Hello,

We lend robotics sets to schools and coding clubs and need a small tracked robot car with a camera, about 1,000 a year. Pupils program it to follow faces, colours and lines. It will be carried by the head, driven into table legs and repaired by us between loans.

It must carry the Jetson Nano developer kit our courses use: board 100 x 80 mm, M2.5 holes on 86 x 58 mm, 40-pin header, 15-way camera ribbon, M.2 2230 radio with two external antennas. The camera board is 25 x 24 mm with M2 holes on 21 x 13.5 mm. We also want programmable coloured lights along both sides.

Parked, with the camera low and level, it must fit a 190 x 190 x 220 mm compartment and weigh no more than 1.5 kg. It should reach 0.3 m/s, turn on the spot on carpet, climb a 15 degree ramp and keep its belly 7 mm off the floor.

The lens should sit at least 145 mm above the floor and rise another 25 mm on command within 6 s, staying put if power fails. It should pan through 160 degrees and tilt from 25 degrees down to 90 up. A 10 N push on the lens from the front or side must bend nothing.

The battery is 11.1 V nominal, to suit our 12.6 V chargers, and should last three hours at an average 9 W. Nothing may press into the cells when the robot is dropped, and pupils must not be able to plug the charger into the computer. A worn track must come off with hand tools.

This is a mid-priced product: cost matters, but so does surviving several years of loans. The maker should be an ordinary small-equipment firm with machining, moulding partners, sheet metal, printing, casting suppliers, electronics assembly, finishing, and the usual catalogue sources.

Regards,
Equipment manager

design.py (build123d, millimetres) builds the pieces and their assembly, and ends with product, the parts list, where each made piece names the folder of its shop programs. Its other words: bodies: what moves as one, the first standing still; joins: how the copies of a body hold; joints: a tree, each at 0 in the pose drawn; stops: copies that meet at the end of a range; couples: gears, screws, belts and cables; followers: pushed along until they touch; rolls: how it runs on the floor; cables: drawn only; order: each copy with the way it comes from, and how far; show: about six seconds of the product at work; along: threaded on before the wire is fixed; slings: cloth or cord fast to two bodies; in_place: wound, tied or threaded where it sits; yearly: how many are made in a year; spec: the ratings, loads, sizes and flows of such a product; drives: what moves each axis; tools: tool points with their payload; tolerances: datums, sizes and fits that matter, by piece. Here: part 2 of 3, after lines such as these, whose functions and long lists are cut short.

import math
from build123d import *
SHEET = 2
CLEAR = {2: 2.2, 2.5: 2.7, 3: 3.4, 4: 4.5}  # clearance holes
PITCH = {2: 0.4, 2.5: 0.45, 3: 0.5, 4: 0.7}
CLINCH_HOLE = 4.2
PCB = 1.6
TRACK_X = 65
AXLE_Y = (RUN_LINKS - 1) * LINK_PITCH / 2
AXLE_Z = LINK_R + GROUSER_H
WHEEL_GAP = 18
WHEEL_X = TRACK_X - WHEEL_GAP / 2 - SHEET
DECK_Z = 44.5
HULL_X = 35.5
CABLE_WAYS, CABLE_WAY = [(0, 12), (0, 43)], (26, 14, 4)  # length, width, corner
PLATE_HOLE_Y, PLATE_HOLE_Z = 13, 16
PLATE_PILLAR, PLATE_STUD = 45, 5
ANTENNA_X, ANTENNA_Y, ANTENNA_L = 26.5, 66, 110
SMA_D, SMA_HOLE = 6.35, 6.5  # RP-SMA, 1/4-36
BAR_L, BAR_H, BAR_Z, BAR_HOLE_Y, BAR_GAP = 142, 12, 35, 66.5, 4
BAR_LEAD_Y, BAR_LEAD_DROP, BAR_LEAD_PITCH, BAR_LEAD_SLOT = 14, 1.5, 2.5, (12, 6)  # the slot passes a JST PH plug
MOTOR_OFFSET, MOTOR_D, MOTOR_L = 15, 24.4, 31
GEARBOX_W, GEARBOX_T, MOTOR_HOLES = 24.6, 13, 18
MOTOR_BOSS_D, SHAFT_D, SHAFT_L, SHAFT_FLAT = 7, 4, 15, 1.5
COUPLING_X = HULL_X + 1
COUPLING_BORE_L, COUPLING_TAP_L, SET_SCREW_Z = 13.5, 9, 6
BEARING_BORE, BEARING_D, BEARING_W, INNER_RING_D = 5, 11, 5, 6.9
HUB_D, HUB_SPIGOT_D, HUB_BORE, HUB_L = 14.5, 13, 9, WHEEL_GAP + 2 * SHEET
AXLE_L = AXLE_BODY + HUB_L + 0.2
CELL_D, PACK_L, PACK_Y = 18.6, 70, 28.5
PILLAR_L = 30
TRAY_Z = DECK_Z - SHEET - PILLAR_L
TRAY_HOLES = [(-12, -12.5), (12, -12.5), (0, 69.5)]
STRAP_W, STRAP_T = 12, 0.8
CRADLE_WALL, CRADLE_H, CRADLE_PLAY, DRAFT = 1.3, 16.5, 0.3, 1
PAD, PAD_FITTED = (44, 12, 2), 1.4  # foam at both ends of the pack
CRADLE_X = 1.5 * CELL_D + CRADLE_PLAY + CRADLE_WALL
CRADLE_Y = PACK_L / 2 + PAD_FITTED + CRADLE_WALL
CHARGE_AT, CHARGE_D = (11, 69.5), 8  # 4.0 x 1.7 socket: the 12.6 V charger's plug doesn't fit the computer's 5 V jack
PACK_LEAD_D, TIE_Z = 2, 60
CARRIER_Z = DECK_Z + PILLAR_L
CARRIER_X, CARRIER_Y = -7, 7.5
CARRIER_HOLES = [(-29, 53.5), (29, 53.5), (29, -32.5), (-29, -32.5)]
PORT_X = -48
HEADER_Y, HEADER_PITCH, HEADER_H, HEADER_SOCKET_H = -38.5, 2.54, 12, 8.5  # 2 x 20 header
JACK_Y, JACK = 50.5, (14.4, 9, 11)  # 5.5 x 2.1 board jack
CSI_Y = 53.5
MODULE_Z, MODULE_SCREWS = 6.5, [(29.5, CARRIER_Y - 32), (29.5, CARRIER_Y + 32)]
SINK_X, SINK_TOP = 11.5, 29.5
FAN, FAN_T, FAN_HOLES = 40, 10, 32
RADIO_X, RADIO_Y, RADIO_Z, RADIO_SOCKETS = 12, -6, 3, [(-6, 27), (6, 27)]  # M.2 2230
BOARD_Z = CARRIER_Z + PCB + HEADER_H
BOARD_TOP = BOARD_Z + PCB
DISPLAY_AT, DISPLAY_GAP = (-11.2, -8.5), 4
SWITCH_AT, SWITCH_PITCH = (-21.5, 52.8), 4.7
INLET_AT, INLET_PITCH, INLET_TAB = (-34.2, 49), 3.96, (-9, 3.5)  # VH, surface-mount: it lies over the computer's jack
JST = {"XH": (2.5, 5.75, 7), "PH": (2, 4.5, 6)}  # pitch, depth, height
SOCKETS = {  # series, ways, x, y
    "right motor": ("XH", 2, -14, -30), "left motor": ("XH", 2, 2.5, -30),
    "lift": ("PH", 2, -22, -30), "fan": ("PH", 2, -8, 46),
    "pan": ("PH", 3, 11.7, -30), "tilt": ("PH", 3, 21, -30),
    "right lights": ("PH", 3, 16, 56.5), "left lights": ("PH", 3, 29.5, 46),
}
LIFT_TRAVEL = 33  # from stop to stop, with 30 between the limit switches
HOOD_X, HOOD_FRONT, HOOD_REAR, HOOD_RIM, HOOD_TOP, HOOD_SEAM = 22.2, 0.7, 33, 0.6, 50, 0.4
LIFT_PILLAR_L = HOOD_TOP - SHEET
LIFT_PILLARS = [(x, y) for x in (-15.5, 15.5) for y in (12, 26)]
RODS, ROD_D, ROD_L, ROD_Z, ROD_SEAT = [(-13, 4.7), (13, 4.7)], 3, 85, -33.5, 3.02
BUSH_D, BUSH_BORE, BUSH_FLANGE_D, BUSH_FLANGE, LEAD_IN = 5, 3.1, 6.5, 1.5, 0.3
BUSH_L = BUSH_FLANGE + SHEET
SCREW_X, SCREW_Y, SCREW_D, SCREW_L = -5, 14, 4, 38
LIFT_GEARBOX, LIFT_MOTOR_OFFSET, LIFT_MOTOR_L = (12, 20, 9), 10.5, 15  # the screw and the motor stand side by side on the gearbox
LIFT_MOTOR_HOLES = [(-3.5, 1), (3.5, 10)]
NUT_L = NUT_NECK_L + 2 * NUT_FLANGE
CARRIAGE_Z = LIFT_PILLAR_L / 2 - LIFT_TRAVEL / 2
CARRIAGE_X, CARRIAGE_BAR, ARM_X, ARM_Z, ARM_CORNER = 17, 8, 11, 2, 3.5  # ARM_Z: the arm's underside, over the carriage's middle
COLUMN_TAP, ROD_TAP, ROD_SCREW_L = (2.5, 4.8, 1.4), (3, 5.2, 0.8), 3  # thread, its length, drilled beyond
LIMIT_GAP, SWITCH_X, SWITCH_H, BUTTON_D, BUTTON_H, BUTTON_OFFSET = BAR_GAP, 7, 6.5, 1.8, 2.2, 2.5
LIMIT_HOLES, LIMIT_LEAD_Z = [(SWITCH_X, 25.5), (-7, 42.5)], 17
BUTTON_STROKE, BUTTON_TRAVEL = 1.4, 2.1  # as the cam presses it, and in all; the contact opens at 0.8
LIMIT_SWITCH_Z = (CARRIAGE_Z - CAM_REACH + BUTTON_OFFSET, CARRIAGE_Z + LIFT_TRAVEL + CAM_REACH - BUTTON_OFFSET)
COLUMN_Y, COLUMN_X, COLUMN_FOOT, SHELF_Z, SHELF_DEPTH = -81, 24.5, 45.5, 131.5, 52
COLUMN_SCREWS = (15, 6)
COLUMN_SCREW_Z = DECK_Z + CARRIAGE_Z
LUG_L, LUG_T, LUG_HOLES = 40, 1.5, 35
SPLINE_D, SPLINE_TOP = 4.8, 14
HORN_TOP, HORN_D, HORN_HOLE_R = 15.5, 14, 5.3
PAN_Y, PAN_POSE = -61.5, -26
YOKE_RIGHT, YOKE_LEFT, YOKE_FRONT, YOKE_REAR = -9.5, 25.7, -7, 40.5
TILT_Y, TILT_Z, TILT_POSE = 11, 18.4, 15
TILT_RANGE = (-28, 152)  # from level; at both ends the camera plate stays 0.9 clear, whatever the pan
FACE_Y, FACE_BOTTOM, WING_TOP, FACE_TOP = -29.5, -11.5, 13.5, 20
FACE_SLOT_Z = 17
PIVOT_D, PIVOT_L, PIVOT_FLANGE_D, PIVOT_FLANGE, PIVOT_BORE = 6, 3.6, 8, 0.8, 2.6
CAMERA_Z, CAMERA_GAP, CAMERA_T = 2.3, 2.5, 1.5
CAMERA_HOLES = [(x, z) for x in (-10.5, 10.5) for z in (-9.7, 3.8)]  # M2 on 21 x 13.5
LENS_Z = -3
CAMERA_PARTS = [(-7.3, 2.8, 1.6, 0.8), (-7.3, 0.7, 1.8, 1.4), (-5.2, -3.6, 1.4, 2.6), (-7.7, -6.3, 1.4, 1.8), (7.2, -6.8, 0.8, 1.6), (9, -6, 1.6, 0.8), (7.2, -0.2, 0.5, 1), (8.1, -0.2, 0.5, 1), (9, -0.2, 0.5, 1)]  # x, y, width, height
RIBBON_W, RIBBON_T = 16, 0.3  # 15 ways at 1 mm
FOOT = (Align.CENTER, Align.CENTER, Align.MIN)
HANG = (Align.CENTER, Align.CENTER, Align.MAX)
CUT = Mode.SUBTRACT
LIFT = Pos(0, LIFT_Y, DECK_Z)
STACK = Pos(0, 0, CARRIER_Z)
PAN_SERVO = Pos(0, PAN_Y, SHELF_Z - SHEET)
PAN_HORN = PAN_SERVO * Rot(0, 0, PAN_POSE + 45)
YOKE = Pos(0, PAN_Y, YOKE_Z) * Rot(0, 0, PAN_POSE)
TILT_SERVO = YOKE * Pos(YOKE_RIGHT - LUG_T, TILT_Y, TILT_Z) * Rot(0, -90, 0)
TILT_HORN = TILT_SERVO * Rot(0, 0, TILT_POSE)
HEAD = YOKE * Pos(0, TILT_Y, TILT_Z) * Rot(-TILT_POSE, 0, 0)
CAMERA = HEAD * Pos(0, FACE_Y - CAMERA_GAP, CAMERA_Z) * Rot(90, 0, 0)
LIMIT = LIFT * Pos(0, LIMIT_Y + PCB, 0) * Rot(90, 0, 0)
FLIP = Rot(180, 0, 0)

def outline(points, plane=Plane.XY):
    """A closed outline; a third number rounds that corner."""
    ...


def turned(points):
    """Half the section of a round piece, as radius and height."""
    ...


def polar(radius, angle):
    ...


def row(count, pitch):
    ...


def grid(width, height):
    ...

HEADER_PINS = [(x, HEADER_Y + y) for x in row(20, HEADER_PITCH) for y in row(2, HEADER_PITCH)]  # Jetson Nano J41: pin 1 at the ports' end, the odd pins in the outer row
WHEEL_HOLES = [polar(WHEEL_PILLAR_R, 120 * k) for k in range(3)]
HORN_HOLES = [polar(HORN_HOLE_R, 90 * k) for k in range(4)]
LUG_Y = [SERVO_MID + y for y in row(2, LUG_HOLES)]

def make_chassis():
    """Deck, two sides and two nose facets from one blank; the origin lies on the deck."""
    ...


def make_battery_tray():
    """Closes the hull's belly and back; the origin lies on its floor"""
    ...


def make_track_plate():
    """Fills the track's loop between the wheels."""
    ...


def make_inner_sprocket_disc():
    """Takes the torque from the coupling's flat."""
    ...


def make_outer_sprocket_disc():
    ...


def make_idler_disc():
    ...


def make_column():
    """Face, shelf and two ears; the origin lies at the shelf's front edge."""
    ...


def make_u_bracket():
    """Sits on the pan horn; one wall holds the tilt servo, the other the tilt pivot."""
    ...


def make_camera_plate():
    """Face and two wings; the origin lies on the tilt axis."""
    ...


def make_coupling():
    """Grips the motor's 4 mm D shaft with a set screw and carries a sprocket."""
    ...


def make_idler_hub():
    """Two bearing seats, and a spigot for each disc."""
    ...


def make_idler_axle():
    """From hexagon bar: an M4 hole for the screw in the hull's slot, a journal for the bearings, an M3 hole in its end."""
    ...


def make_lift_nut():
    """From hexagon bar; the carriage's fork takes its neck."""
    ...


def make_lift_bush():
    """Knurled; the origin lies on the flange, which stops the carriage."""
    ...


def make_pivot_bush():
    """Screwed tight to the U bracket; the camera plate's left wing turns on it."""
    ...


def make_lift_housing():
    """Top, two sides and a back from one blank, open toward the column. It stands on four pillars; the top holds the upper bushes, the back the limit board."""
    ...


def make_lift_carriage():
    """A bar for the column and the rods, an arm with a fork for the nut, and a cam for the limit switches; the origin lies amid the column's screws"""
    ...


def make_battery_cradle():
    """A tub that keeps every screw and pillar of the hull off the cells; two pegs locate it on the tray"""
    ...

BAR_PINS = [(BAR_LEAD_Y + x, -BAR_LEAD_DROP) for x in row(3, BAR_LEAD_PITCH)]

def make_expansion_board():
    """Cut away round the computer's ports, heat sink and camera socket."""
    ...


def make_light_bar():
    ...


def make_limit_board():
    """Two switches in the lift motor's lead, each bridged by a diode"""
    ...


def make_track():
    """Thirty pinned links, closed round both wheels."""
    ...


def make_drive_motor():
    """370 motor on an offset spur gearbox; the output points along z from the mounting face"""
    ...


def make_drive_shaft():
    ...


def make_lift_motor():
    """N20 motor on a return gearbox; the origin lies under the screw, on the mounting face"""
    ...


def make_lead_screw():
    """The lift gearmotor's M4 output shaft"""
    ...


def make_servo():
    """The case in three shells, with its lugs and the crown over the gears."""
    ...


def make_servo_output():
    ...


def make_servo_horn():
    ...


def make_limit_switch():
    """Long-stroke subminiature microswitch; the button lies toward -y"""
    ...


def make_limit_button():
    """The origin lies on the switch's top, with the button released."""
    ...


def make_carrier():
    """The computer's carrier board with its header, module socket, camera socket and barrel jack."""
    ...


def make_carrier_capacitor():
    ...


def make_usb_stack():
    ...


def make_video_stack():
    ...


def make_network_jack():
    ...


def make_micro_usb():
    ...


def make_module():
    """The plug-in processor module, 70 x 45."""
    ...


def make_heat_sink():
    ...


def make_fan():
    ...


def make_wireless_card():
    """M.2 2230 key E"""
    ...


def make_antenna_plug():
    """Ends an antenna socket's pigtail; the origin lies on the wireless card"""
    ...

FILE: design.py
def make_display():
    """0.91 inch OLED module on its four pins; the origin lies between them on the expansion board."""
    with BuildPart() as display:
        with Locations((-16.5, 0, DISPLAY_GAP)):
            Box(37, 12, 1.2, align=FOOT)
        Box(2.5, 4 * HEADER_PITCH, DISPLAY_GAP, align=FOOT)
        with Locations((0, 0, -2.6)), GridLocations(0, HEADER_PITCH, 1, 4):
            Box(0.64, 0.64, DISPLAY_GAP + 4.6, align=FOOT)
    return display.part


def make_display_glass():
    with BuildPart() as glass:
        with Locations((-15, 0, DISPLAY_GAP + 1.2)):
            Box(26, 11.5, 1.5, align=FOOT)
        with Locations((-31, 0, DISPLAY_GAP + 1.2)):  # its flexible tail
            Box(6, 9, 0.8, align=FOOT)
    return glass.part


def make_header_socket():
    with BuildPart() as socket:
        with Locations((0, HEADER_Y)):
            Box(20 * HEADER_PITCH + 0.4, 5, HEADER_SOCKET_H, align=HANG)
        with Locations(*HEADER_PINS):
            Box(0.6, 0.4, 2.8, align=FOOT)
            with Locations((0, 0, -HEADER_SOCKET_H)):
                Box(0.64, 0.64, 6.5, align=FOOT, mode=CUT)
    return socket.part


def jst_size(series, ways):
    pitch, depth, height = JST[series]
    return pitch * (ways + 0.95), depth, height


def make_socket(series, ways):
    """An upright JST socket; the slot in its wall keys the plug."""
    width, depth, height = jst_size(series, ways)
    with BuildPart() as socket:
        Box(width, depth, height, align=FOOT)
        with Locations((0, 0, 1.5)):
            Box(width - 1.2, depth - 1.2, height, align=FOOT, mode=CUT)
            with Locations((0, -depth / 2, 1)):
                Box(2, 2, height, align=FOOT, mode=CUT)
        with GridLocations(JST[series][0], 0, ways, 1):
            Box(0.5, 0.5, 3, align=HANG)
    return socket.part


def make_plug(series, ways):
    width, depth, height = jst_size(series, ways)
    with BuildPart() as plug:
        with Locations((0, 0, 1.5)):
            Box(width - 1.16, depth - 1.2, height - 1.5, align=FOOT)
            with Locations((0, 0.4 - depth / 2, 1.2)):
                Box(1.8, 0.8, height - 2.7, align=FOOT)
        with Locations((0, 0, height)):
            Box(width, depth, 1.5, align=FOOT)
    return plug.part


def make_battery_socket():
    """VH, lying toward -x, on two feet and two solder tabs."""
    with BuildPart() as socket:
        with Locations((-4.1, 0)):
            Box(3.2, 7.9, 7, align=FOOT)
        with Locations((-9.5, 0)):
            Box(7.6, 6, 1, align=FOOT)
        with Locations((INLET_TAB[0], 0)):
            Box(3, 2 * INLET_TAB[1] + 1, 0.4, align=FOOT)
        with GridLocations(0, INLET_PITCH, 1, 2):
            Box(1.14, 1.14, 4.6, align=FOOT)
            Box(3, 1.14, 0.8, align=FOOT)
            with Locations((-6, 0, 3.46)):
                Box(12, 1.14, 1.14, align=FOOT)
    return socket.part


def make_battery_plug():
    with BuildPart() as plug:
        with Locations((-10.7, 0, 1)):
            Box(10, 7.9, 6, align=FOOT)
        with Locations((-8.2, 0, 7)):  # latch
            Box(10, 4.5, 1.3, align=FOOT)
        with Locations((-6, 0, 3.46)), GridLocations(0, INLET_PITCH, 1, 2):
            Box(13, 1.1, 1.14, align=FOOT, mode=CUT)
    return plug.part


def make_power_switch():
    with BuildPart() as switch:
        Box(7, 12.8, 8, align=FOOT)
        with Locations((0, 2.2, 8)):
            Box(4, 4, 6, align=FOOT)
        chamfer(switch.faces().sort_by(Axis.Z)[-1].edges(), 0.6)
        with GridLocations(0, SWITCH_PITCH, 1, 3):
            Box(1.2, 0.7, 3, align=HANG)
    return switch.part


def make_camera():
    """Board and lens holder; z is the line of sight."""
    with BuildPart() as camera:
        with BuildSketch():
            RectangleRounded(25, 24, 0.6)
            with Locations(*CAMERA_HOLES):
                Circle(CLEAR[2] / 2, mode=CUT)
        extrude(amount=CAMERA_T)
        for x, y, width, height in CAMERA_PARTS:
            with Locations((x, y, CAMERA_T)):
                Box(width, height, 0.9, align=FOOT)
        with Locations((0, LENS_Z, CAMERA_T)):
            Box(12, 11.5, 0.5, align=FOOT)
            Box(8.5, 8.5, 3.5, align=FOOT)
            Cylinder(3.6, 5, align=FOOT)
            with Locations((0, 0, 4)):
                Cone(1.2, 2.8, 1, align=FOOT, mode=CUT)
    return camera.part


def make_camera_socket():
    """The ribbon's latched socket with its fifteen legs."""
    with BuildPart() as socket:
        with Locations((0, 9.3, CAMERA_T)):
            Box(21, 4.4, 2.5, align=FOOT)
        with Locations((0, 6.1, CAMERA_T)), GridLocations(1, 0, 15, 1):
            Box(0.4, 2, 0.4, align=FOOT)
        with Locations((0, 10.5, CAMERA_T + 1)):
            Box(RIBBON_W + 0.2, 4, RIBBON_T, mode=CUT)
        with Locations((0, 8.5, CAMERA_T + 2.5)), GridLocations(18.8, 0, 2, 1):  # the latch's ears lie in recesses
            Box(1.6, 2.8, 0.4, align=HANG, mode=CUT)
    return socket.part


def make_camera_post():
    """Soldered terminal for a night lamp."""
    return make_spacer(4, 2, 1.2)


def ribbon_way():
    """From the camera through its plate's slot, over the head, down to the fan, and in a slack loop to the computer: body, point and twist."""
    on_head = [(FACE_Y - CAMERA_GAP - CAMERA_T - 1, z) for z in (11, 13.5, 16.5, 19.5)]
    on_head += [(FACE_Y + y, z) for y, z in ((-4.3, 21.9), (-2.6, 22.1), (-1.8, 20.2), (-1.2, 17.9), (1, FACE_SLOT_Z), (3.7, 17.7), (6.5, 21.5), (10, 27), (16, 29), (25, 28.5), (37, 25))]
    on_yoke = [(36, 36.5), (47, 27.5), (51, 13)]
    free = [(21, -17, 144.5, -22), (13, -9.5, 134.5, -14), (5, 1, 124.5, -6), (1, 8.5, 117, -1)]
    loop = [(14, 115.2), (23, 119), (33.5, 129), (46, 139), (56.5, 141.2), (67.5, 133.5), (70.8, 122), (66, 110), (58.5, 99), (54.3, 92), (CSI_Y, 87), (CSI_Y, 83.5), (CSI_Y, 81), (CSI_Y, CARRIER_Z + PCB + 2.2)]
    stations = [(body, (frame * Pos(0, y, z)).position, PAN_POSE) for body, frame, points in (("head", HEAD, on_head), ("yoke", YOKE, on_yoke)) for y, z in points]
    stations += [("hull", Vector(x, y, z), twist) for x, y, z, twist in free] + [("hull", Vector(0, y, z), 0) for y, z in loop]
    path = Edge.make_spline([p for _, p, _ in stations])
    return stations, path, [path.param_at_point(p) for _, p, _ in stations]


def make_ribbon():
    stations, path, marks = ribbon_way()
    with BuildPart() as ribbon:
        for k in range(3 * len(stations) - 2):
            at, part = divmod(k, 3)
            to = min(at + 1, len(stations) - 1)
            u, twist = (a + (b - a) * part / 3 for a, b in ((marks[at], marks[to]), (stations[at][2], stations[to][2])))
            across, ahead = Vector(*polar(1, twist)), path % u
            with BuildSketch(Plane(path @ u, across, ahead - across * ahead.dot(across))):
                Rectangle(RIBBON_W, RIBBON_T)
        loft(ruled=True)
    return ribbon.part


def make_battery():
    """Three cells and their protection board in a sleeve"""
    with BuildPart() as pack:
        with BuildSketch(Plane.XZ):
            with Locations((0, CELL_D / 2)):
                SlotOverall(3 * CELL_D, CELL_D)
        extrude(amount=PACK_L / 2, both=True)
        fillet(pack.faces().filter_by(Plane.XZ).edges(), 1)
    return pack.part


def make_battery_pad():
    """The origin lies on the cradle's end wall"""
    with BuildPart() as pad:
        with BuildSketch():
            RectangleRounded(*PAD[:2], 4)
        extrude(amount=PAD[2])
    return pad.part


def make_strap():
    """Hook-and-loop band round pack, cradle and tray"""
    def loop(out):
        x, top, bottom = CRADLE_X + 0.15 + out, CRADLE_WALL + CELL_D + out, -SHEET - out
        half = [(x, bottom, 0.1 + out), (x, CRADLE_H + 0.1 + 0.7 * out, 0.1 + out), (CELL_D + 2 + 0.2 * out, top, CELL_D / 2 + out)]
        return outline(half + [(-x, *rest) for x, *rest in reversed(half)], Plane.XZ)

    with BuildPart() as strap:
        extrude(loop(STRAP_T), STRAP_W / 2, both=True)
        extrude(loop(0), STRAP_W / 2, both=True, mode=CUT)
    return strap.part


def make_grommet(length, width, corner):
    """Lines an opening in the sheet; the origin lies on the sheet's outer face"""
    with BuildPart() as grommet:
        for z, thick, out in ((0, 0.8, 1), (-SHEET, SHEET, 0), (-SHEET - 0.8, 0.8, 1)):
            with BuildSketch(Plane.XY.offset(z)):
                for grow, mode in ((out, Mode.ADD), (-0.7, CUT)):
                    if 2 * corner < width:
                        RectangleRounded(length + 2 * grow, width + 2 * grow, corner + grow, mode=mode)
                    else:
                        SlotOverall(length + 2 * grow, width + 2 * grow, mode=mode)
            extrude(amount=thick)
    return grommet.part


def make_lead_tie():
    """Binds the battery lead to a pillar; the origin lies on the pillar's axis"""
    with BuildPart() as tie:
        with BuildSketch():
            with Locations((-PACK_LEAD_D / 2, 0)):
                RectangleRounded(4.5 + PACK_LEAD_D + 1.6, 5.2 + 1.6, 1.8)
                RectangleRounded(4.5 + PACK_LEAD_D, 5.2, 1, mode=CUT)
            with Locations((3.5, 0)):
                Rectangle(2.5, 3.5)
        extrude(amount=2.5)
    return tie.part


def make_charge_socket():
    """Panel socket for a 4.0 x 1.7 plug; the origin lies on the deck"""
    r = CHARGE_D / 2
    with BuildPart() as socket:
        revolve(turned([(0, -10), (3.2, -10), (3.2, -7), (r, -7), (r, 0), (5, 0), (5, 1.8, 0.5), (2.1, 1.8), (2.1, -7.5), (0.82, -7.5), (0.82, 0.5), (0, 0.5)]), Axis.Z)
        with Locations((0, 0, -10)), GridLocations(2.9, 0, 2, 1):  # the tags lie against the lead socket's pins
            Box(0.4, 2, 3, align=HANG)
    return socket.part


def make_antenna():
    with BuildPart() as antenna:
        revolve(turned([(SMA_D / 2, 0), (4.6, 0), (5, 0.5), (5, 11), (4.6, 11.4), (4.6, 12.2), (5, 12.6), (5, 29), (4.6, 29.4), (4.6, 30), (4.9, 30.4), (4, ANTENNA_L, 3.2), (0, ANTENNA_L), (0, 6), (SMA_D / 2, 6)]), Axis.Z)
        with BuildSketch(Plane.XZ):  # the knuckle's cheeks
            with Locations((-2.3, 22), (2.3, 22)):
                Rectangle(0.3, 10)
        extrude(amount=6, both=True, mode=CUT)
    return antenna.part


def make_antenna_socket():
    """RP-SMA bulkhead socket with an angled tail; the origin lies under the deck."""
    with BuildPart() as socket:
        Cylinder(SMA_D / 2, 11, align=FOOT)
        with BuildSketch():
            RegularPolygon(4, 6, major_radius=False, rotation=30)
        extrude(amount=-2)
        Box(5.5, 5.5, 8, align=HANG)
        with Locations((3.5, 0, -5.3)):
            Cylinder(1.4, 5, rotation=(0, 90, 0))
    return socket.part


# ---------------------------------------------------------------- bought: standard parts
def make_screw(d, length):
    """ISO 7045 pan head with a cross recess."""
    head, high = {2: (4, 1.6), 2.5: (5, 2.1), 3: (5.6, 2.4), 4: (8, 3.1)}[d]
    tip = 0.12 * d
    with BuildPart() as screw:
        revolve(turned([(0, -length), (d / 2 - tip, -length), (d / 2, tip - length), (d / 2, 0), (head / 2, 0), (head / 2, high, 0.55 * high), (0, high)]), Axis.Z)
        for plane in (Plane.XZ, Plane.YZ):
            extrude(outline([(-0.3 * head, high), (-0.08 * head, 0.3 * high), (0.08 * head, 0.3 * high), (0.3 * head, high)], plane), 0.07 * head, both=True, mode=CUT)
    return screw.part


def make_button_screw(d, length):
    """ISO 7380, in M4."""
    with BuildPart() as screw:
        revolve(turned([(0, -length), (d / 2 - 0.5, -length), (d / 2, 0.5 - length), (d / 2, 0), (3.8, 0), (3.8, 0.4), (3.45, 0.9), (1.6, 2.2), (0, 2.2)]), Axis.Z)
        with BuildSketch(Plane.XY.offset(2.2)):
            RegularPolygon(1.25, 6, major_radius=False)
        extrude(amount=-1.5, mode=CUT)
    return screw.part


def make_set_screw(length):
    """ISO 4026, in M3."""
    with BuildPart() as screw:
        revolve(turned([(0, -length), (1.15, -length), (1.5, 0.35 - length), (1.5, 0), (0, 0)]), Axis.Z)
        with BuildSketch():
            RegularPolygon(0.75, 6, major_radius=False)
        extrude(amount=-0.4 * length, mode=CUT)
    return screw.part


def make_pillar(d, across, length, stud=0):
    """Hexagon pillar or nut, tapped through; with a stud it is tapped at its top only."""
    with BuildPart() as pillar:
        with BuildSketch():
            RegularPolygon(across / 2, 6, major_radius=False, rotation=30)
        extrude(amount=length)
        if stud:
            Cylinder(d / 2, stud, align=HANG)
        with Locations((0, 0, length)):
            Cylinder(d / 2, 7 if stud else length, align=HANG, mode=CUT)
    return pillar.part


def make_spacer(outside, bore, length):
    with BuildPart() as spacer:
        Cylinder(outside / 2, length, align=FOOT)
        Cylinder(bore / 2, length, align=FOOT, mode=CUT)
    return spacer.part


def make_clinch_nut(d):
    with BuildPart() as nut:
        revolve(turned([(d / 2, -0.9), (CLINCH_HOLE / 2, -0.9), (CLINCH_HOLE / 2, 0), (3.15, 0), (3.15, 1.5), (d / 2, 1.5)]), Axis.Z)
    return nut.part


def make_guide_rod():
    with BuildPart() as rod:
        Cylinder(ROD_D / 2, ROD_L, align=FOOT)
        chamfer(rod.edges().filter_by(GeomType.CIRCLE), 0.3)
    return rod.part


# ---------------------------------------------------------------- assembly
SIDES = (-1, 1)  # right, left
WHEEL_PHASE = 90


def outward(side, x, y, z):
    """A frame on one side whose z points away from the hull and whose y points up."""
    return Plane((side * x, y, z), (0, side, 0), (side, 0, 0)).location


def wheel(side, y, x=WHEEL_X):
    return outward(side, x, y, AXLE_Z) * Rot(0, 0, WHEEL_PHASE)


WHEELS = [wheel(side, y) for y in (-AXLE_Y, AXLE_Y) for side in SIDES]
SPROCKETS, IDLERS = WHEELS[:2], WHEELS[2:]
MOTORS = [outward(side, HULL_X - SHEET, -AXLE_Y, AXLE_Z) for side in SIDES]
BARS = [outward(side, HULL_X + BAR_GAP, 0, BAR_Z) for side in SIDES]
PLATE_POSTS = [outward(side, HULL_X, y, PLATE_HOLE_Z) for side in SIDES for y in (-PLATE_HOLE_Y, PLATE_HOLE_Y)]
ANTENNAS = [Pos(side * ANTENNA_X, ANTENNA_Y, DECK_Z) for side in SIDES]
LIFT_MOTOR = LIFT * Pos(SCREW_X, SCREW_Y, 0)
PACK = Pos(0, PACK_Y, TRAY_Z)
CHARGE = Pos(*CHARGE_AT, DECK_Z)
CHARGE_LEAD = CHARGE * Pos(0, 0, -13) * FLIP  # on the ends of the charge socket's tags
RADIO = STACK * Pos(RADIO_X, RADIO_Y, RADIO_Z)
ANTENNA_PLUGS = [RADIO * Pos(x, y, 0.8) for x, y in RADIO_SOCKETS]
LIMITS = [LIMIT * Pos(SWITCH_X, z, PCB) * Rot(0, 0, turn) for z, turn in zip(LIMIT_SWITCH_Z, (0, 180))]
COLUMN_POSTS = [Pos(x, COLUMN_Y, COLUMN_SCREW_Z + z) * Rot(90, 0, 0) for x, z in grid(*COLUMN_SCREWS)]
PIVOT = YOKE * Pos(YOKE_LEFT + PIVOT_L + PIVOT_FLANGE, TILT_Y, TILT_Z) * Rot(0, 90, 0)
FAN_AT = STACK * Pos(SINK_X, CARRIER_Y, SINK_TOP)


def sockets(series, ways):
    return [Pos(x, y, BOARD_TOP) for s, n, x, y in SOCKETS.values() if (s, n) == (series, ways)]


if __name__ == "__main__":
    track, plate, motor, shaft, coupling = make_track(), make_track_plate(), make_drive_motor(), make_drive_shaft(), make_coupling()
    inner_disc, outer_disc, idler_disc, hub, axle = make_inner_sprocket_disc(), make_outer_sprocket_disc(), make_idler_disc(), make_idler_hub(), make_idler_axle()
    inner_ring, outer_ring = make_spacer(INNER_RING_D, BEARING_BORE, BEARING_W), make_spacer(BEARING_D, INNER_RING_D + 0.4, BEARING_W)
    bar, antenna, antenna_socket, antenna_nut = make_light_bar(), make_antenna(), make_antenna_socket(), make_pillar(SMA_D, 8, 2)
    bush, rod, switch, button, pad, antenna_plug = make_lift_bush(), make_guide_rod(), make_limit_switch(), make_limit_button(), make_battery_pad(), make_antenna_plug()
    servo, output, horn, usb, post = make_servo(), make_servo_output(), make_servo_horn(), make_usb_stack(), make_camera_post()
    m2x4, m2x6, m2x8 = make_screw(2, 4), make_screw(2, 6), make_screw(2, 8)
    m25x6, m25x8, m3x6, m3x14, m4x8 = make_screw(2.5, 6), make_screw(2.5, 8), make_screw(3, 6), make_screw(3, 14), make_screw(4, 8)
    set_screw, rod_screw, clinch_nut, axle_screw = make_set_screw(4), make_set_screw(ROD_SCREW_L), make_clinch_nut(3), make_button_screw(4, 10)
    m3_washer, m4_washer = make_spacer(7, 3.2, 0.5), make_spacer(9, 4.3, 0.8)
    wheel_pillar, plate_pillar = make_pillar(3, 4.7, WHEEL_GAP), make_pillar(3, 4.7, PLATE_PILLAR, PLATE_STUD)
    deck_pillar, board_pillar, lift_pillar = make_pillar(2.5, 4.5, PILLAR_L), make_pillar(2.5, 4.5, HEADER_H, 6), make_pillar(3, 4.7, LIFT_PILLAR_L)
    bar_spacer, camera_spacer, grommet = make_spacer(7, 2.2, BAR_GAP), make_spacer(4, 2.2, CAMERA_GAP), make_grommet(*BAR_LEAD_SLOT, BAR_LEAD_SLOT[1] / 2)
    xh2, ph2, ph3 = ((make_socket(*kind), make_plug(*kind)) for kind in (("XH", 2), ("PH", 2), ("PH", 3)))
    assembly = Compound(children=[
        Pos(0, 0, DECK_Z) * make_chassis(),  # Chassis-1
        *[place * Pos(0, 0, -SHEET) * FLIP * clinch_nut for place in PLATE_POSTS],  # Clinch nut
        *[place * plate_pillar for place in PLATE_POSTS],  # Plate pillar
        *[outward(side, HULL_X + PLATE_PILLAR, 0, AXLE_Z) * plate for side in SIDES],  # Track plate
        *[place * Pos(0, 0, PLATE_PILLAR + SHEET) * m3x6 for place in PLATE_POSTS],  # Plate screw
        *[Pos(side * TRACK_X, 0, AXLE_Z) * track for side in SIDES],  # Track
        *[place * motor for place in MOTORS],  # Drive motor
        *[place * Rot(0, 0, WHEEL_PHASE) * shaft for place in MOTORS],  # Drive shaft
        *[place * Pos(x, y, SHEET) * m3x6 for place in MOTORS for x, y in grid(MOTOR_HOLES, MOTOR_HOLES)],  # Motor screw, thread lock
        *[wheel(side, -AXLE_Y, COUPLING_X) * coupling for side in SIDES],  # Coupling
        *[wheel(side, -AXLE_Y, COUPLING_X) * Pos(SHAFT_FLAT + 4, 0, SET_SCREW_Z) * Rot(0, 90, 0) * set_screw for side in SIDES],  # Set screw, thread lock
        *[place * inner_disc for place in SPROCKETS],  # Inner sprocket disc
        *[place * Pos(0, 0, SHEET + WHEEL_GAP) * outer_disc for place in SPROCKETS],  # Outer sprocket disc
        *[place * Pos(0, 0, HUB_L) * m4x8 for place in SPROCKETS],  # Sprocket screw, thread lock
        *[place * Pos(x, y, SHEET) * wheel_pillar for place in WHEELS for x, y in WHEEL_HOLES],  # Wheel pillar
        *[place * Pos(x, y, 0) * end * m3x6 for place in WHEELS for end in (FLIP, Pos(0, 0, HUB_L)) for x, y in WHEEL_HOLES],  # Wheel screw, thread lock
        *[place * Pos(0, 0, z) * idler_disc for place in IDLERS for z in (0, SHEET + WHEEL_GAP)],  # Idler disc
        *[place * hub for place in IDLERS],  # Idler hub
        *[place * Pos(0, 0, z) * outer_ring for place in IDLERS for z in (0, HUB_L - BEARING_W)],  # Bearing outer ring
        *[place * Pos(0, 0, z) * inner_ring for place in IDLERS for z in (0, HUB_L - BEARING_W)],  # Bearing inner ring
        *[wheel(side, AXLE_Y, HULL_X) * axle for side in SIDES],  # Idler axle
        *[wheel(side, AXLE_Y, HULL_X - SHEET) * FLIP * m4_washer for side in SIDES],  # Axle washer
        *[wheel(side, AXLE_Y, HULL_X - SHEET - 0.8) * FLIP * axle_screw for side in SIDES],  # Axle screw, thread lock
        *[wheel(side, AXLE_Y, HULL_X + AXLE_L) * m3_washer for side in SIDES],  # Idler washer
        *[wheel(side, AXLE_Y, HULL_X + AXLE_L + 0.5) * m3x6 for side in SIDES],  # Idler screw, thread lock
        *[place * Pos(BAR_LEAD_Y, -BAR_LEAD_DROP, -BAR_GAP) * grommet for place in BARS],  # Grommet
        *[place * bar for place in BARS],  # Light bar
        *[place * Pos(x, 0, -BAR_GAP) * bar_spacer for place in BARS for x in (-BAR_HOLE_Y, BAR_HOLE_Y)],  # Bar spacer
        *[place * Pos(x, 0, PCB) * m2x8 for place in BARS for x in (-BAR_HOLE_Y, BAR_HOLE_Y)],  # Bar screw
        Pos(0, 0, TRAY_Z) * make_battery_tray(),  # Battery tray-1
        PACK * make_battery_cradle(),  # Battery cradle-1
        *[PACK * Pos(0, side * (CRADLE_Y - CRADLE_WALL), CRADLE_WALL + CELL_D / 2 - 1) * Rot(side * 90, 0, 0) * pad for side in SIDES],  # Battery pad
        PACK * Pos(0, 0, CRADLE_WALL) * make_battery(),  # Battery-1
        PACK * make_strap(),  # Battery strap-1
        Pos(*CABLE_WAYS[1], DECK_Z) * make_grommet(*CABLE_WAY),  # Deck grommet-1
        Pos(*CARRIER_HOLES[0], TIE_Z) * make_lead_tie(),  # Lead tie-1
        CHARGE * make_charge_socket(),  # Charge socket-1
        CHARGE_LEAD * ph2[0],  # Charge lead socket-1
        CHARGE_LEAD * ph2[1],  # Charge lead plug-1
        CHARGE * Pos(0, 0, -SHEET) * FLIP * make_pillar(CHARGE_D, 10, 2),  # Charge socket nut-1
        *[Pos(x, y, DECK_Z) * deck_pillar for x, y in CARRIER_HOLES],  # Deck pillar
        *[Pos(x, y, TRAY_Z) * deck_pillar for x, y in TRAY_HOLES],  # Deck pillar
        *[Pos(x, y, DECK_Z - SHEET) * FLIP * m25x6 for x, y in CARRIER_HOLES],  # Pillar screw
        *[Pos(x, y, DECK_Z) * m25x6 for x, y in TRAY_HOLES],  # Pillar screw
        *[Pos(x, y, TRAY_Z - SHEET) * FLIP * m25x6 for x, y in TRAY_HOLES],  # Tray screw
        *[place * Pos(0, 0, -SHEET) * Rot(0, 0, turn) * antenna_socket for place, turn in zip(ANTENNAS, (0, 180))],  # Antenna socket
        *[place * antenna_nut for place in ANTENNAS],  # Antenna nut
        *[place * Pos(0, 0, 3) * antenna for place in ANTENNAS],  # Antenna
        STACK * make_carrier(),  # Computer carrier-1
        STACK * Pos(PORT_X, JACK_Y, PCB + 6.5) * Rot(0, 90, 0) * make_spacer(6, 3.2, 9),  # Jack blank-1
        STACK * Pos(PORT_X, 34.5, PCB) * make_video_stack(),  # Video ports-1
        *[STACK * Pos(PORT_X, y, PCB) * usb for y in (15, -2.7)],  # USB ports
        STACK * Pos(PORT_X, -19.8, PCB) * make_network_jack(),  # Network jack-1
        STACK * Pos(PORT_X, -35.4, PCB) * make_micro_usb(),  # Micro USB port-1
        STACK * Pos(-38, -33, PCB) * make_carrier_capacitor(),  # Carrier capacitor-1
        RADIO * make_wireless_card(),  # Wireless card-1
        *[place * antenna_plug for place in ANTENNA_PLUGS],  # Antenna plug
        STACK * make_module(),  # Computer module-1
        STACK * make_heat_sink(),  # Heat sink-1
        STACK * Pos(RADIO_X, RADIO_Y + 30, RADIO_Z + 0.8) * m2x4,  # Card screw-1
        *[STACK * Pos(x, y, MODULE_Z + 1.2) * m2x4 for x, y in MODULE_SCREWS],  # Card screw
        FAN_AT * make_fan(),  # Fan-1
        *[FAN_AT * Pos(x, y, FAN_T) * m3x14 for x, y in grid(FAN_HOLES, FAN_HOLES)],  # Fan screw
        *[STACK * Pos(x, y, PCB) * board_pillar for x, y in CARRIER_HOLES[:3]],  # Board pillar
        *[Pos(x, y, BOARD_TOP) * m25x6 for x, y in CARRIER_HOLES[:3]],  # Board screw
        STACK * Pos(*CARRIER_HOLES[3], PCB) * m25x6,  # Board screw-4
        Pos(0, 0, BOARD_Z) * make_expansion_board(),  # Expansion board-1
        Pos(0, 0, BOARD_Z) * make_header_socket(),  # Header socket-1
        Pos(*DISPLAY_AT, BOARD_TOP) * make_display(),  # Display-1
        Pos(*DISPLAY_AT, BOARD_TOP) * make_display_glass(),  # Display glass-1
        Pos(*SWITCH_AT, BOARD_TOP) * make_power_switch(),  # Power switch-1
        Pos(*INLET_AT, BOARD_TOP) * make_battery_socket(),  # Battery socket-1
        Pos(*INLET_AT, BOARD_TOP) * make_battery_plug(),  # Battery plug-1
        *[place * xh2[0] for place in sockets("XH", 2)],  # Motor socket
        *[place * xh2[1] for place in sockets("XH", 2)],  # Motor plug
        *[place * ph2[0] for place in sockets("PH", 2)],  # Two-way socket
        *[place * ph2[1] for place in sockets("PH", 2)],  # Two-way plug
        *[place * ph3[0] for place in sockets("PH", 3)],  # Three-way socket
        *[place * ph3[1] for place in sockets("PH", 3)],  # Three-way plug
        LIFT * make_lift_housing(),  # Lift housing-1
        *[LIFT * Pos(x, y, 0) * lift_pillar for x, y in LIFT_PILLARS],  # Lift pillar
        *[LIFT * Pos(x, y, 0) * end * m3x6 for end in (Pos(0, 0, -SHEET) * FLIP, Pos(0, 0, HOOD_TOP)) for x, y in LIFT_PILLARS],  # Lift screw
        *[LIFT * Pos(x, y, 0) * end * bush for end in (Pos(0, 0, BUSH_FLANGE) * FLIP, Pos(0, 0, HOOD_TOP - BUSH_L)) for x, y in RODS],  # Lift bush
        LIFT_MOTOR * make_lift_motor(),  # Lift motor-1
        LIFT_MOTOR * make_lead_screw(),  # Lead screw-1
        *[LIFT_MOTOR * Pos(x, y, -SHEET) * FLIP * m2x4 for x, y in LIFT_MOTOR_HOLES],  # Lift motor screw
        LIFT_MOTOR * Pos(0, 0, CARRIAGE_Z + ARM_Z) * Rot(0, 0, 30) * make_lift_nut(),  # Lift nut-1
        LIFT * Pos(0, 0, CARRIAGE_Z) * make_lift_carriage(),  # Lift carriage-1
        *[LIFT * Pos(x, y, ROD_Z) * rod for x, y in RODS],  # Guide rod
        *[LIFT * Pos(x, y - ROD_D / 2 - ROD_SCREW_L, CARRIAGE_Z) * Rot(90, 0, 0) * rod_screw for x, y in RODS],  # Rod set screw, thread lock
        LIMIT * make_limit_board(),  # Limit board-1
        *[LIMIT * Pos(x, z, -LIMIT_GAP) * bar_spacer for x, z in LIMIT_HOLES],  # Limit board spacer
        *[LIMIT * Pos(x, z, PCB) * m2x8 for x, z in LIMIT_HOLES],  # Limit board screw
        LIMIT * Pos(SWITCH_X, LIMIT_LEAD_Z, -LIMIT_GAP) * grommet,  # Grommet-3
        *[place * switch for place in LIMITS],  # Limit switch
        *[place * Pos(0, -BUTTON_OFFSET, SWITCH_H - pressed) * button for place, pressed in zip(LIMITS, (BUTTON_STROKE, 0))],  # Limit switch button
        Pos(0, COLUMN_Y, SHELF_Z) * make_column(),  # Column-1
        *[place * m25x6 for place in COLUMN_POSTS],  # Column screw
        *[place * servo for place in (PAN_SERVO, TILT_SERVO)],  # Servo
        *[place * output for place in (PAN_HORN, TILT_HORN)],  # Servo output
        *[place * horn for place in (PAN_HORN, TILT_HORN)],  # Servo horn
        *[PAN_SERVO * Pos(0, y, -LUG_T) * FLIP * m2x6 for y in LUG_Y],  # Pan servo screw
        PAN_HORN * Pos(0, 0, HORN_TOP) * m2x6,  # Pan centre screw-1
        *[PAN_HORN * Pos(x, y, HORN_TOP + SHEET) * m2x4 for x, y in HORN_HOLES],  # Pan horn screw
        YOKE * make_u_bracket(),  # U bracket-1
        *[TILT_SERVO * Pos(0, y, 0) * m2x4 for y in LUG_Y],  # Tilt servo screw
        TILT_HORN * Pos(0, 0, HORN_TOP + SHEET) * m2x8,  # Tilt centre screw-1
        *[TILT_HORN * Pos(x, y, HORN_TOP + SHEET) * m2x4 for x, y in HORN_HOLES],  # Tilt horn screw
        PIVOT * FLIP * make_pivot_bush(),  # Pivot bush-1
        PIVOT * m25x8,  # Pivot screw, thread lock-1
        PIVOT * Pos(0, 0, -PIVOT_FLANGE - PIVOT_L - SHEET) * FLIP * make_clinch_nut(2.5),  # Pivot nut-1
        HEAD * make_camera_plate(),  # Camera plate-1
        CAMERA * make_camera(),  # Camera-1
        CAMERA * make_camera_socket(),  # Camera socket-1
        *[CAMERA * Pos(x, LENS_Z, CAMERA_T) * post for x in (-9.3, 9.3)],  # Camera post
        *[CAMERA * Pos(x, y, -CAMERA_GAP) * camera_spacer for x, y in CAMERA_HOLES],  # Camera spacer
        *[CAMERA * Pos(x, y, CAMERA_T) * m2x6 for x, y in CAMERA_HOLES],  # Camera screw
        make_ribbon(),  # Camera ribbon-1
    ])


# ---------------------------------------------------------------- the product
def copies(name, first=1, last=None):
    return [f"{name}-{k}" for k in range(first, (last or first) + 1)]


def point(frame, x=0, y=0, z=0):
    return tuple((frame * Pos(x, y, z)).position)


def way(frame, x=0, y=0, z=1):
    return tuple((frame * Pos(x, y, z)).position - frame.position)


def made(name, material, finish, **more):
    return {name: {"folder": name.lower().replace(" ", "_"), "material": material, "finish": finish, **more}}


def bought(name, what, finish=None, grams=None, **more):
    return {name: {"bought": what, **({"finish": finish} if finish else {}), **({"grams": grams} if grams else {}), **more}}


def thread(d, start, end, male=False, pitch=None):
    return {"male": male, "d": d, "pitch": pitch or PITCH[d], "from": start, "to": end}


def tapped(d, places, top, bottom):
    return [thread(d, (x, y, top), (x, y, bottom)) for x, y in places]


def brass_pillar(name, d, length, stud=0):
    threads = tapped(d, [(0, 0)], length, length - 7 if stud else 0) + ([thread(d, (0, 0, 0), (0, 0, -stud), True)] if stud else [])
    return bought(name, f"hexagon pillar M{d} x {length}, {'male-female' if stud else 'female'}", "brass", material="brass", threads=threads)


def put(names, direction=(0, 0, 1), travel=30):
    return {"put": [names] if isinstance(names, str) else names, "from": direction, "travel": travel}

def group(name, steps, direction=(0, 0, 1), travel=30):
    return [{"group": name, "steps": steps}, put("@" + name, direction, travel)]


def wheel_parts(k):
    """Pillars, inner screws and outer screws of wheel k."""
    return copies("Wheel pillar", 3 * k - 2, 3 * k), copies("Wheel screw, thread lock", 6 * k - 5, 6 * k - 3), copies("Wheel screw, thread lock", 6 * k - 2, 6 * k)


def running_gear(k, side):
    """The steps that build one side."""
    out, inward = (side, 0, 0), (-side, 0, 0)
    (pillars, inner, outer), (idler_pillars, idler_inner, idler_outer) = wheel_parts(k), wheel_parts(k + 2)
    return [
        put([f"Drive motor-{k}", f"Drive shaft-{k}"], DOWN), put(copies("Motor screw, thread lock", 4 * k - 3, 4 * k), out),
        put(f"Coupling-{k}", out), put(f"Set screw, thread lock-{k}"),
        put(f"Grommet-{k}", out, 10), put(copies("Bar spacer", 2 * k - 1, 2 * k), out), put(f"Light bar-{k}", out), put(copies("Bar screw", 2 * k - 1, 2 * k), out),
        *group(f"sprocket {k}", [put(f"Inner sprocket disc-{k}"), put(pillars, out), put(inner, inward), put(f"Outer sprocket disc-{k}", out), put(outer, out)], out),
        put(f"Sprocket screw, thread lock-{k}", out),
        put(f"Idler axle-{k}", out), put(f"Axle washer-{k}", inward, 10), put(f"Axle screw, thread lock-{k}", inward, 14),
        *group(f"idler {k}", [
            put(f"Idler hub-{k}"), put([f"Bearing outer ring-{2 * k - 1}", f"Bearing inner ring-{2 * k - 1}"], inward), put([f"Bearing outer ring-{2 * k}", f"Bearing inner ring-{2 * k}"], out),
            put(f"Idler disc-{2 * k - 1}", inward), put(idler_pillars, out), put(idler_inner, inward), put(f"Idler disc-{2 * k}", out), put(idler_outer, out)], out),
        put(f"Idler washer-{k}", out), put(f"Idler screw, thread lock-{k}", out),
        put(copies("Plate pillar", 2 * k - 1, 2 * k), out), {"put": [f"Track-{k}"], "in_place": "opened"},
        put(f"Track plate-{k}", out), put(copies("Plate screw", 2 * k - 1, 2 * k), out),
    ]


def lead(colours, d, across, route, first=None, last=None, ends=None):
    """Cores side by side along a route of (x, y, z) on the hull or (body, x, y, z); ends parts them to their terminals."""
    bodies = [p[0] if len(p) == 4 else "hull" for p in route]
    points = [Vector(*p[-3:]) for p in route]
    ahead = [((b - p).normalized() + (p - a).normalized()).normalized() for a, p, b in zip(points, points[1:], points[2:])]
    ahead = [Vector(first or UP), *ahead, Vector(last or (points[-1] - points[-2]).normalized())]
    sideways = [Vector(across)]
    for direction in ahead[1:]:
        sideways.append((sideways[-1] - direction * sideways[-1].dot(direction)).normalized())
    cables = []
    for k, (colour, step) in enumerate(zip(colours, row(len(colours), d))):
        through = [[body, tuple(p + s * step), tuple(t)] for body, p, s, t in zip(bodies, points, sideways, ahead)]
        cables.append({"d": d, "finish": f"{colour} plastic", "through": through + ([[bodies[-1], *ends[k]]] if ends else [])})
    return cables


def ribbon_cores():
    stations, path, marks = ribbon_way()
    return {"d": RIBBON_T, "finish": RIBBON_BLACK, "through": [[body, tuple(p), tuple(path % u)] for (body, p, _), u in zip(stations, marks)]}


def plug_top(name):
    series, _, x, y = SOCKETS[name]
    return x, y, BOARD_TOP + JST[series][2] + 1.5


def motor_terminals(place):
    return [(point(place, MOTOR_OFFSET, y, -GEARBOX_T - MOTOR_L - 3), way(place)) for y in (8.5, -8.5)]


def bar_terminals(place):
    return [(point(place, x, y), way(place)) for x, y in BAR_PINS]


UP, DOWN, FRONT, REAR = (0, 0, 1), (0, 0, -1), (0, -1, 0), (0, 1, 0)
GREEN, BLACK, WHITE, RIBBON_BLACK = "#0a8f6c anodised aluminium", "black plastic", "#ece8dc plastic", "#1b1c20 plastic"
ALUMINIUM = "aluminium 5052-H32"
COMPUTER = "Jetson Nano carrier board 5 V 2 W"
MODULE = "Jetson Nano 4 GB module with heat sink 5 V 5 W"
DRIVE = "L-form 370 gear motor 12 V 45:1, 170 rpm, 0.3 N m, 2.4 A stalled, with suppression capacitors"
LIFTER = "N20 return gear motor with M4 x 38 lead screw, 12 V 50:1, 600 rpm, 0.015 N m, with suppression capacitor"
SERVO = "serial bus mini servo 6 V 0.5 N m, steel gears, torque limit set to 0.3 N m, 180 degrees, with potentiometer"
MICROSWITCH = "long-stroke microswitch 30 V 1 A"
CAMERA_UNIT = "IMX219 camera module, 8 megapixels, 3.3 V"
PATCH = " with locking patch"
RED_BLACK, SERVO_CORES, LIGHT_CORES = ("red", "black"), ("#5a2d14", "red", "orange"), ("white",) * 3
CARRIER_PARTS = ["Video ports-1", "USB ports-1", "USB ports-2", "Network jack-1", "Micro USB port-1", "Carrier capacitor-1"]
LEAD_PER_DEGREE = PITCH[4] / 360
TILT_AXIS = way(YOKE, -1, 0, 0)

product = {
    "name": "Tracked AI camera robot",
    "yearly": 1000,
    "pieces": {
        **made("Chassis", ALUMINIUM, GREEN), **made("Battery tray", ALUMINIUM, GREEN), **made("Track plate", ALUMINIUM, GREEN),
        **made("Inner sprocket disc", ALUMINIUM, GREEN), **made("Outer sprocket disc", ALUMINIUM, GREEN), **made("Idler disc", ALUMINIUM, GREEN),
        **made("Column", ALUMINIUM, GREEN), **made("U bracket", ALUMINIUM, GREEN), **made("Camera plate", ALUMINIUM, GREEN),
        **made("Coupling", "aluminium 6061-T6", "aluminium"), **made("Idler hub", "aluminium 6061-T6", "aluminium"),
        **made("Idler axle", "free-cutting steel 11SMnPb30", "nickel"),
        **made("Lift nut", "brass C360", "brass", threads=tapped(SCREW_D, [(0, 0)], NUT_L, 0)),
        **made("Lift bush", "brass C360", "brass"), **made("Pivot bush", "brass C360", "brass"),
        **made("Lift housing", ALUMINIUM, "#17171a anodised aluminium"), **made("Lift carriage", "aluminium 6061-T6", "aluminium"), **made("Battery cradle", "ABS V0", BLACK),
        **made("Expansion board", "FR4", BLACK), **made("Light bar", "FR4", BLACK), **made("Limit board", "FR4", "green plastic"),
        **bought("Track", "link chain track, 42 wide, 30 plastic links at 10 mm on steel pins", "#17171a plastic", 72, material="acetal (POM)"),
        **bought("Drive motor", DRIVE, "zinc steel", 102, threads=tapped(3, grid(MOTOR_HOLES, MOTOR_HOLES), 0, -6)),
        **bought("Drive shaft", DRIVE, "steel", 3),
        **bought("Lift motor", LIFTER, "zinc steel", 12, threads=tapped(2, LIFT_MOTOR_HOLES, 0, 3)),
        **bought("Lead screw", LIFTER, "stainless steel", 4, threads=[thread(SCREW_D, (0, 0, LIFT_GEARBOX[2] + 0.1), (0, 0, LIFT_GEARBOX[2] + SCREW_L), True)]),
        **bought("Servo", SERVO, BLACK, 20), **bought("Servo output", SERVO, "steel", 1, threads=tapped(2, [(0, 0)], SPLINE_TOP, SPLINE_TOP - 5.5)),
        **bought("Servo horn", "round aluminium servo horn, 20 splines, 0.5 N m", "aluminium", material="aluminium", threads=tapped(2, HORN_HOLES, HORN_TOP, HORN_TOP - 2)),
        **bought("Limit switch", MICROSWITCH, BLACK, 0.7), **bought("Limit switch button", MICROSWITCH, WHITE, 0.05),
        **bought("Computer carrier", COMPUTER, "#15171a plastic", 46, threads=tapped(2, MODULE_SCREWS, MODULE_Z, 0) + tapped(2, [(RADIO_X, RADIO_Y + 30)], RADIO_Z, 0)),
        **bought("Video ports", COMPUTER, "nickel", 8), **bought("USB ports", COMPUTER, "nickel", 5), **bought("Network jack", COMPUTER, "nickel", 5), **bought("Micro USB port", COMPUTER, "nickel", 0.3),
        **bought("Carrier capacitor", COMPUTER, "aluminium", 0.4),
        **bought("Computer module", MODULE, "#15171a plastic", 17),
        **bought("Heat sink", MODULE, "black paint", 56, material="aluminium", threads=tapped(3, [(SINK_X + x, CARRIER_Y + y) for x, y in grid(FAN_HOLES, FAN_HOLES)], SINK_TOP, SINK_TOP - 8)),
        **bought("Wireless card", "M.2 2230 wireless card 3.3 V", "green plastic", 3), **bought("Fan", "fan 40 x 10, 5 V 0.6 W", BLACK, 14),
        **bought("Display", "OLED display module 0.91 inch 3.3 V", "#1f4f8f plastic", 2), **bought("Display glass", "OLED display module 0.91 inch 3.3 V", "#20262e plastic", 1),
        **bought("Camera", CAMERA_UNIT, "#15171a plastic", 3), **bought("Camera socket", CAMERA_UNIT, "#cfc8bc plastic", 0.4), **bought("Camera post", CAMERA_UNIT, "brass", 0.1),
        **bought("Camera ribbon", "flat flexible cable, 15 ways at 1 mm, 300 long", RIBBON_BLACK, 2, material="PET", flexible=True),
        **bought("Battery", "lithium battery pack 3 x 18650, 11.1 V 3.5 Ah, with 10 A cells, a 10 A protection board, thermistor and charging lead", "#2a5fb0 plastic", 160),
        **bought("Battery pad", "self-adhesive foam pad 44 x 12 x 2", "black foam", material="foam"), **bought("Lead tie", "cable tie 2.5 wide", BLACK, material="PA6", flexible=True),
        **bought("Charge socket", "DC panel socket 4.0 x 1.7, 30 V 2 A, insulated", BLACK, 2, threads=[thread(CHARGE_D, (0, 0, 0), (0, 0, -7), True, 0.75)]),
        **bought("Charge socket nut", "panel nut M8 x 0.75", "nickel", material="brass", threads=[thread(CHARGE_D, (0, 0, 0), (0, 0, 2), pitch=0.75)]),
        **bought("Charge lead socket", "JST PH socket, 2 ways, 2 A", WHITE, 0.2), **bought("Charge lead plug", "JST PH plug, 2 ways, 2 A", WHITE, 0.2),
        **bought("Jack blank", "nylon spacer 6 x 3.2 x 9", BLACK, material="PA6"),
        **bought("Battery strap", "hook-and-loop strap 12 wide", BLACK, 1.5, material="fabric", flexible=True),
        **bought("Antenna", "dual band antenna with RP-SMA plug", BLACK, 8, threads=[thread(SMA_D, (0, 0, 0), (0, 0, 6), pitch=0.706)]),
        **bought("Antenna socket", "RP-SMA bulkhead socket", "brass", 4, material="brass", threads=[thread(SMA_D, (0, 0, 0), (0, 0, 11), True, 0.706)]),
        **bought("Antenna plug", "MHF4 coaxial plug on a pigtail", "brass", 0.1, material="brass"),
        **bought("Antenna nut", "nut 1/4-36", "brass", material="brass", threads=[thread(SMA_D, (0, 0, 0), (0, 0, 2), pitch=0.706)]),
        **bought("Header socket", "socket strip 2 x 20 at 2.54", BLACK, 3), **bought("Power switch", "slide switch 30 V 6 A", "#b01e14 plastic", 2),
        **bought("Battery socket", "VH surface-mount socket, 2 ways, 10 A", WHITE, 0.8), **bought("Battery plug", "JST VH plug, 2 ways, 10 A", WHITE, 0.8),
        **bought("Motor socket", "JST XH socket, 2 ways, 3 A", WHITE, 0.3), **bought("Motor plug", "JST XH plug, 2 ways, 3 A", WHITE, 0.3),
        **bought("Two-way socket", "JST PH socket, 2 ways, 2 A", WHITE, 0.2), **bought("Two-way plug", "JST PH plug, 2 ways, 2 A", WHITE, 0.2),
        **bought("Three-way socket", "JST PH socket, 3 ways, 2 A", WHITE, 0.2), **bought("Three-way plug", "JST PH plug, 3 ways, 2 A", WHITE, 0.2),
        **brass_pillar("Wheel pillar", 3, WHEEL_GAP), **brass_pillar("Plate pillar", 3, PLATE_PILLAR, PLATE_STUD), **brass_pillar("Deck pillar", 2.5, PILLAR_L),
        **brass_pillar("Board pillar", 2.5, HEADER_H, 6), **brass_pillar("Lift pillar", 3, LIFT_PILLAR_L),
        **bought("Bar spacer", "nylon spacer 7 x 2.2 x 4", WHITE, material="PA6"), **bought("Camera spacer", "nylon spacer 4 x 2.2 x 2.5", WHITE, material="PA6"),
        **bought("Limit board spacer", "nylon spacer 7 x 2.2 x 4", WHITE, material="PA6"),
        **bought("Grommet", "oval rubber grommet for a 12 x 6 slot", "black rubber", material="rubber"), **bought("Deck grommet", "rubber grommet for a 26 x 14 opening", "black rubber", material="rubber"),
        **bought("Bearing outer ring", "BEARING 685"), **bought("Bearing inner ring", "BEARING 685"),
        **bought("Guide rod", "hardened linear shaft 3 h6 x 85", "steel", material="hardened shaft steel"),
        **bought("Clinch nut", "CLINCH M3"), **bought("Set screw, thread lock", "ISO4026 M3x4"), **bought("Rod set screw, thread lock", "ISO4026 M3x3"),
        **bought("Axle washer", "ISO7089 M4"), **bought("Idler washer", "ISO7089 M3"), **bought("Axle screw, thread lock", "ISO7380 M4x10"), **bought("Pivot nut", "CLINCH M2.5"),
        **bought("Camera screw", "ISO7045 M2x6", WHITE, material="PA6"), **bought("Pan horn screw", "ISO7045 M2x4" + PATCH, "blackened steel"),
        **{name: {"bought": f"ISO7045 {size}", "finish": "blackened steel"} for name, size in {
            "Pan centre screw": "M2x6" + PATCH, "Lift screw": "M3x6" + PATCH, "Bar screw": "M2x8" + PATCH, "Limit board screw": "M2x8" + PATCH, "Fan screw": "M3x14" + PATCH}.items()},
        **{name: {"bought": f"ISO7045 {size}", "finish": "nickel"} for size, names in {
            "M2x4" + PATCH: ["Tilt horn screw", "Card screw", "Tilt servo screw", "Lift motor screw"], "M2x6" + PATCH: ["Pan servo screw"], "M2x8" + PATCH: ["Tilt centre screw"],
            "M2.5x6" + PATCH: ["Pillar screw", "Tray screw", "Board screw", "Column screw"], "M2.5x8": ["Pivot screw, thread lock"], "M3x6" + PATCH: ["Plate screw"],
            "M3x6": ["Motor screw, thread lock", "Wheel screw, thread lock", "Idler screw, thread lock"], "M4x8": ["Sprocket screw, thread lock"]}.items() for name in names},
    },
    "bodies": {
        "hull": ["Chassis-1"],
        **{f"{name} sprocket": [f"{piece}-{k}" for piece in ("Drive shaft", "Coupling", "Set screw, thread lock", "Inner sprocket disc", "Outer sprocket disc", "Sprocket screw, thread lock")] + sum(wheel_parts(k), [])
           for k, name in enumerate(("right", "left"), 1)},
        **{f"{name} idler": [f"Idler hub-{k}", *copies("Idler disc", 2 * k - 1, 2 * k), *copies("Bearing outer ring", 2 * k - 1, 2 * k)] + sum(wheel_parts(k + 2), []) for k, name in enumerate(("right", "left"), 1)},
        "lead screw": ["Lead screw-1"],
        "lower button": ["Limit switch button-1"],
        "upper button": ["Limit switch button-2"],
        "column": ["Lift carriage-1", "Lift nut-1", "Column-1", "Servo-1", *copies("Guide rod", 1, 2), *copies("Rod set screw, thread lock", 1, 2), *copies("Column screw", 1, 4), *copies("Pan servo screw", 1, 2)],
        "yoke": ["U bracket-1", "Camera ribbon-1", "Servo output-1", "Servo horn-1", "Pan centre screw-1", "Servo-2", "Pivot bush-1", "Pivot screw, thread lock-1", "Pivot nut-1", *copies("Pan horn screw", 1, 4), *copies("Tilt servo screw", 1, 2)],
        "head": ["Camera plate-1", "Servo output-2", "Servo horn-2", "Tilt centre screw-1", "Camera-1", "Camera socket-1",
                 *copies("Tilt horn screw", 1, 4), *copies("Camera post", 1, 2), *copies("Camera spacer", 1, 4), *copies("Camera screw", 1, 4)],
    },
    "joins": [
        *[[nut, "Chassis-1", "press"] for nut in copies("Clinch nut", 1, 4)], ["Pivot nut-1", "U bracket-1", "press"],
        *[[f"Bearing outer ring-{k}", f"Idler hub-{(k + 1) // 2}", "press"] for k in range(1, 5)],
        *[[bush, "Chassis-1", "press"] for bush in copies("Lift bush", 1, 2)], *[[bush, "Lift housing-1", "press"] for bush in copies("Lift bush", 3, 4)],
        *[[pad, "Battery cradle-1", "glue"] for pad in copies("Battery pad", 1, 2)], ["Lead tie-1", "Deck pillar-1", "tie"],
        *[[part, "Limit board-1", "solder"] for part in copies("Limit switch", 1, 2)],
        *[[part, "Expansion board-1", "solder"] for part in ("Header socket-1", "Display-1", "Power switch-1", "Battery socket-1", *copies("Motor socket", 1, 2), *copies("Two-way socket", 1, 2), *copies("Three-way socket", 1, 4))],
        # The plugs are held by their contacts and catches, and pull out by hand
        *[[f"{kind} plug-{k}", f"{kind} socket-{k}", "press"] for kind, count in (("Battery", 1), ("Motor", 2), ("Two-way", 2), ("Three-way", 4)) for k in range(1, count + 1)],
        *[[plug, "Wireless card-1", "press"] for plug in copies("Antenna plug", 1, 2)],
        ["Charge lead socket-1", "Charge socket-1", "solder"], ["Charge lead plug-1", "Charge lead socket-1", "press"], ["Jack blank-1", "Computer carrier-1", "glue"],
        *[[port, "Computer carrier-1", "solder"] for port in CARRIER_PARTS], ["Battery strap-1", "Battery-1", "tie"],  # the strap closes by hook and loop
    ],
    "joints": [
        # An idler's axle can be set 1.5 each way in its slot to tension the track; its screw clamps it in the middle
        *[{"name": f"{name} {joint}", "type": "hinge", "on": "hull", "moves": f"{name} {body}", "at": (side * TRACK_X, y, AXLE_Z), "axis": (1, 0, 0)}
          for joint, body, y in (("drive", "sprocket", -AXLE_Y), ("idler", "idler", AXLE_Y)) for name, side in zip(("right", "left"), SIDES)],
        # The range runs from stop to stop; under power the limit switches end it 1.5 before each
        {"name": "lift", "type": "slide", "on": "hull", "moves": "column", "at": point(LIFT_MOTOR, z=CARRIAGE_Z), "axis": UP, "range": (0, LIFT_TRAVEL)},
        {"name": "lead screw", "type": "hinge", "on": "hull", "moves": "lead screw", "at": point(LIFT_MOTOR, z=LIFT_GEARBOX[2]), "axis": UP},
        {"name": "lower limit", "type": "slide", "on": "hull", "moves": "lower button", "at": point(LIMITS[0], 0, -BUTTON_OFFSET, SWITCH_H), "axis": REAR, "range": (-BUTTON_STROKE, BUTTON_TRAVEL - BUTTON_STROKE)},
        {"name": "upper limit", "type": "slide", "on": "hull", "moves": "upper button", "at": point(LIMITS[1], 0, -BUTTON_OFFSET, SWITCH_H), "axis": REAR, "range": (0, BUTTON_TRAVEL)},
        {"name": "pan", "type": "hinge", "on": "column", "moves": "yoke", "at": point(YOKE), "axis": UP, "range": (-90 - PAN_POSE, 90 - PAN_POSE)},
        {"name": "tilt", "type": "hinge", "on": "yoke", "moves": "head", "at": point(HEAD), "axis": TILT_AXIS, "range": [angle - TILT_POSE for angle in TILT_RANGE]},
    ],
    "stops": [{"joint": "lift", "at": 0, "between": ["Lift carriage-1", "Lift bush-1"]}, {"joint": "lift", "at": LIFT_TRAVEL, "between": ["Lift carriage-1", "Lift bush-3"]}],
    "couples": [
        *[{"follows": f"{name} idler", "drive": f"{name} drive", "between": [f"Idler disc-{2 * k - back}", f"{disc} sprocket disc-{k}"], "belt": f"Track-{k}"}
          for k, name in enumerate(("right", "left"), 1) for back, disc in enumerate(("Outer", "Inner"))],
        {"follows": "lead screw", "drive": "lift", "ratio": -1 / LEAD_PER_DEGREE, "between": ["Lead screw-1", "Lift nut-1"]},
    ],
    "followers": [{"joint": f"{name} limit", "between": [f"Limit switch button-{k}", "Lift carriage-1"], "toward": -1} for k, name in enumerate(("lower", "upper"), 1)],
    "rolls": {"along": FRONT, "wheels": [["right drive", "Outer sprocket disc-1"], ["left drive", "Outer sprocket disc-2"]]},  # it runs on its tracks, and steers by their speeds
    "slings": [["Camera ribbon-1", "hull", "head"]],
    "drives": [
        *[{"joint": f"{name} drive", "by": [f"Drive motor-{k}", f"Drive shaft-{k}"], "rated": 0.3, "peak": 0.9, "speed": 1020} for k, name in enumerate(("right", "left"), 1)],
        {"joint": "lift", "by": ["Lift motor-1", "Lead screw-1"], "rated": 15, "peak": 45, "speed": 6},  # the peak is set by the bridge's current limit
        {"joint": "pan", "by": ["Servo-1", "Servo output-1"], "rated": 0.1, "peak": 0.3, "speed": 400},  # the servos' own torque limit sets their peak
        {"joint": "tilt", "by": ["Servo-2", "Servo output-2"], "rated": 0.1, "peak": 0.3, "speed": 400},
    ],
    "tools": [{"on": "Camera-1", "at": point(CAMERA, 0, LENS_Z, CAMERA_T + 4), "payload_kg": 0}],  # the head carries only its camera
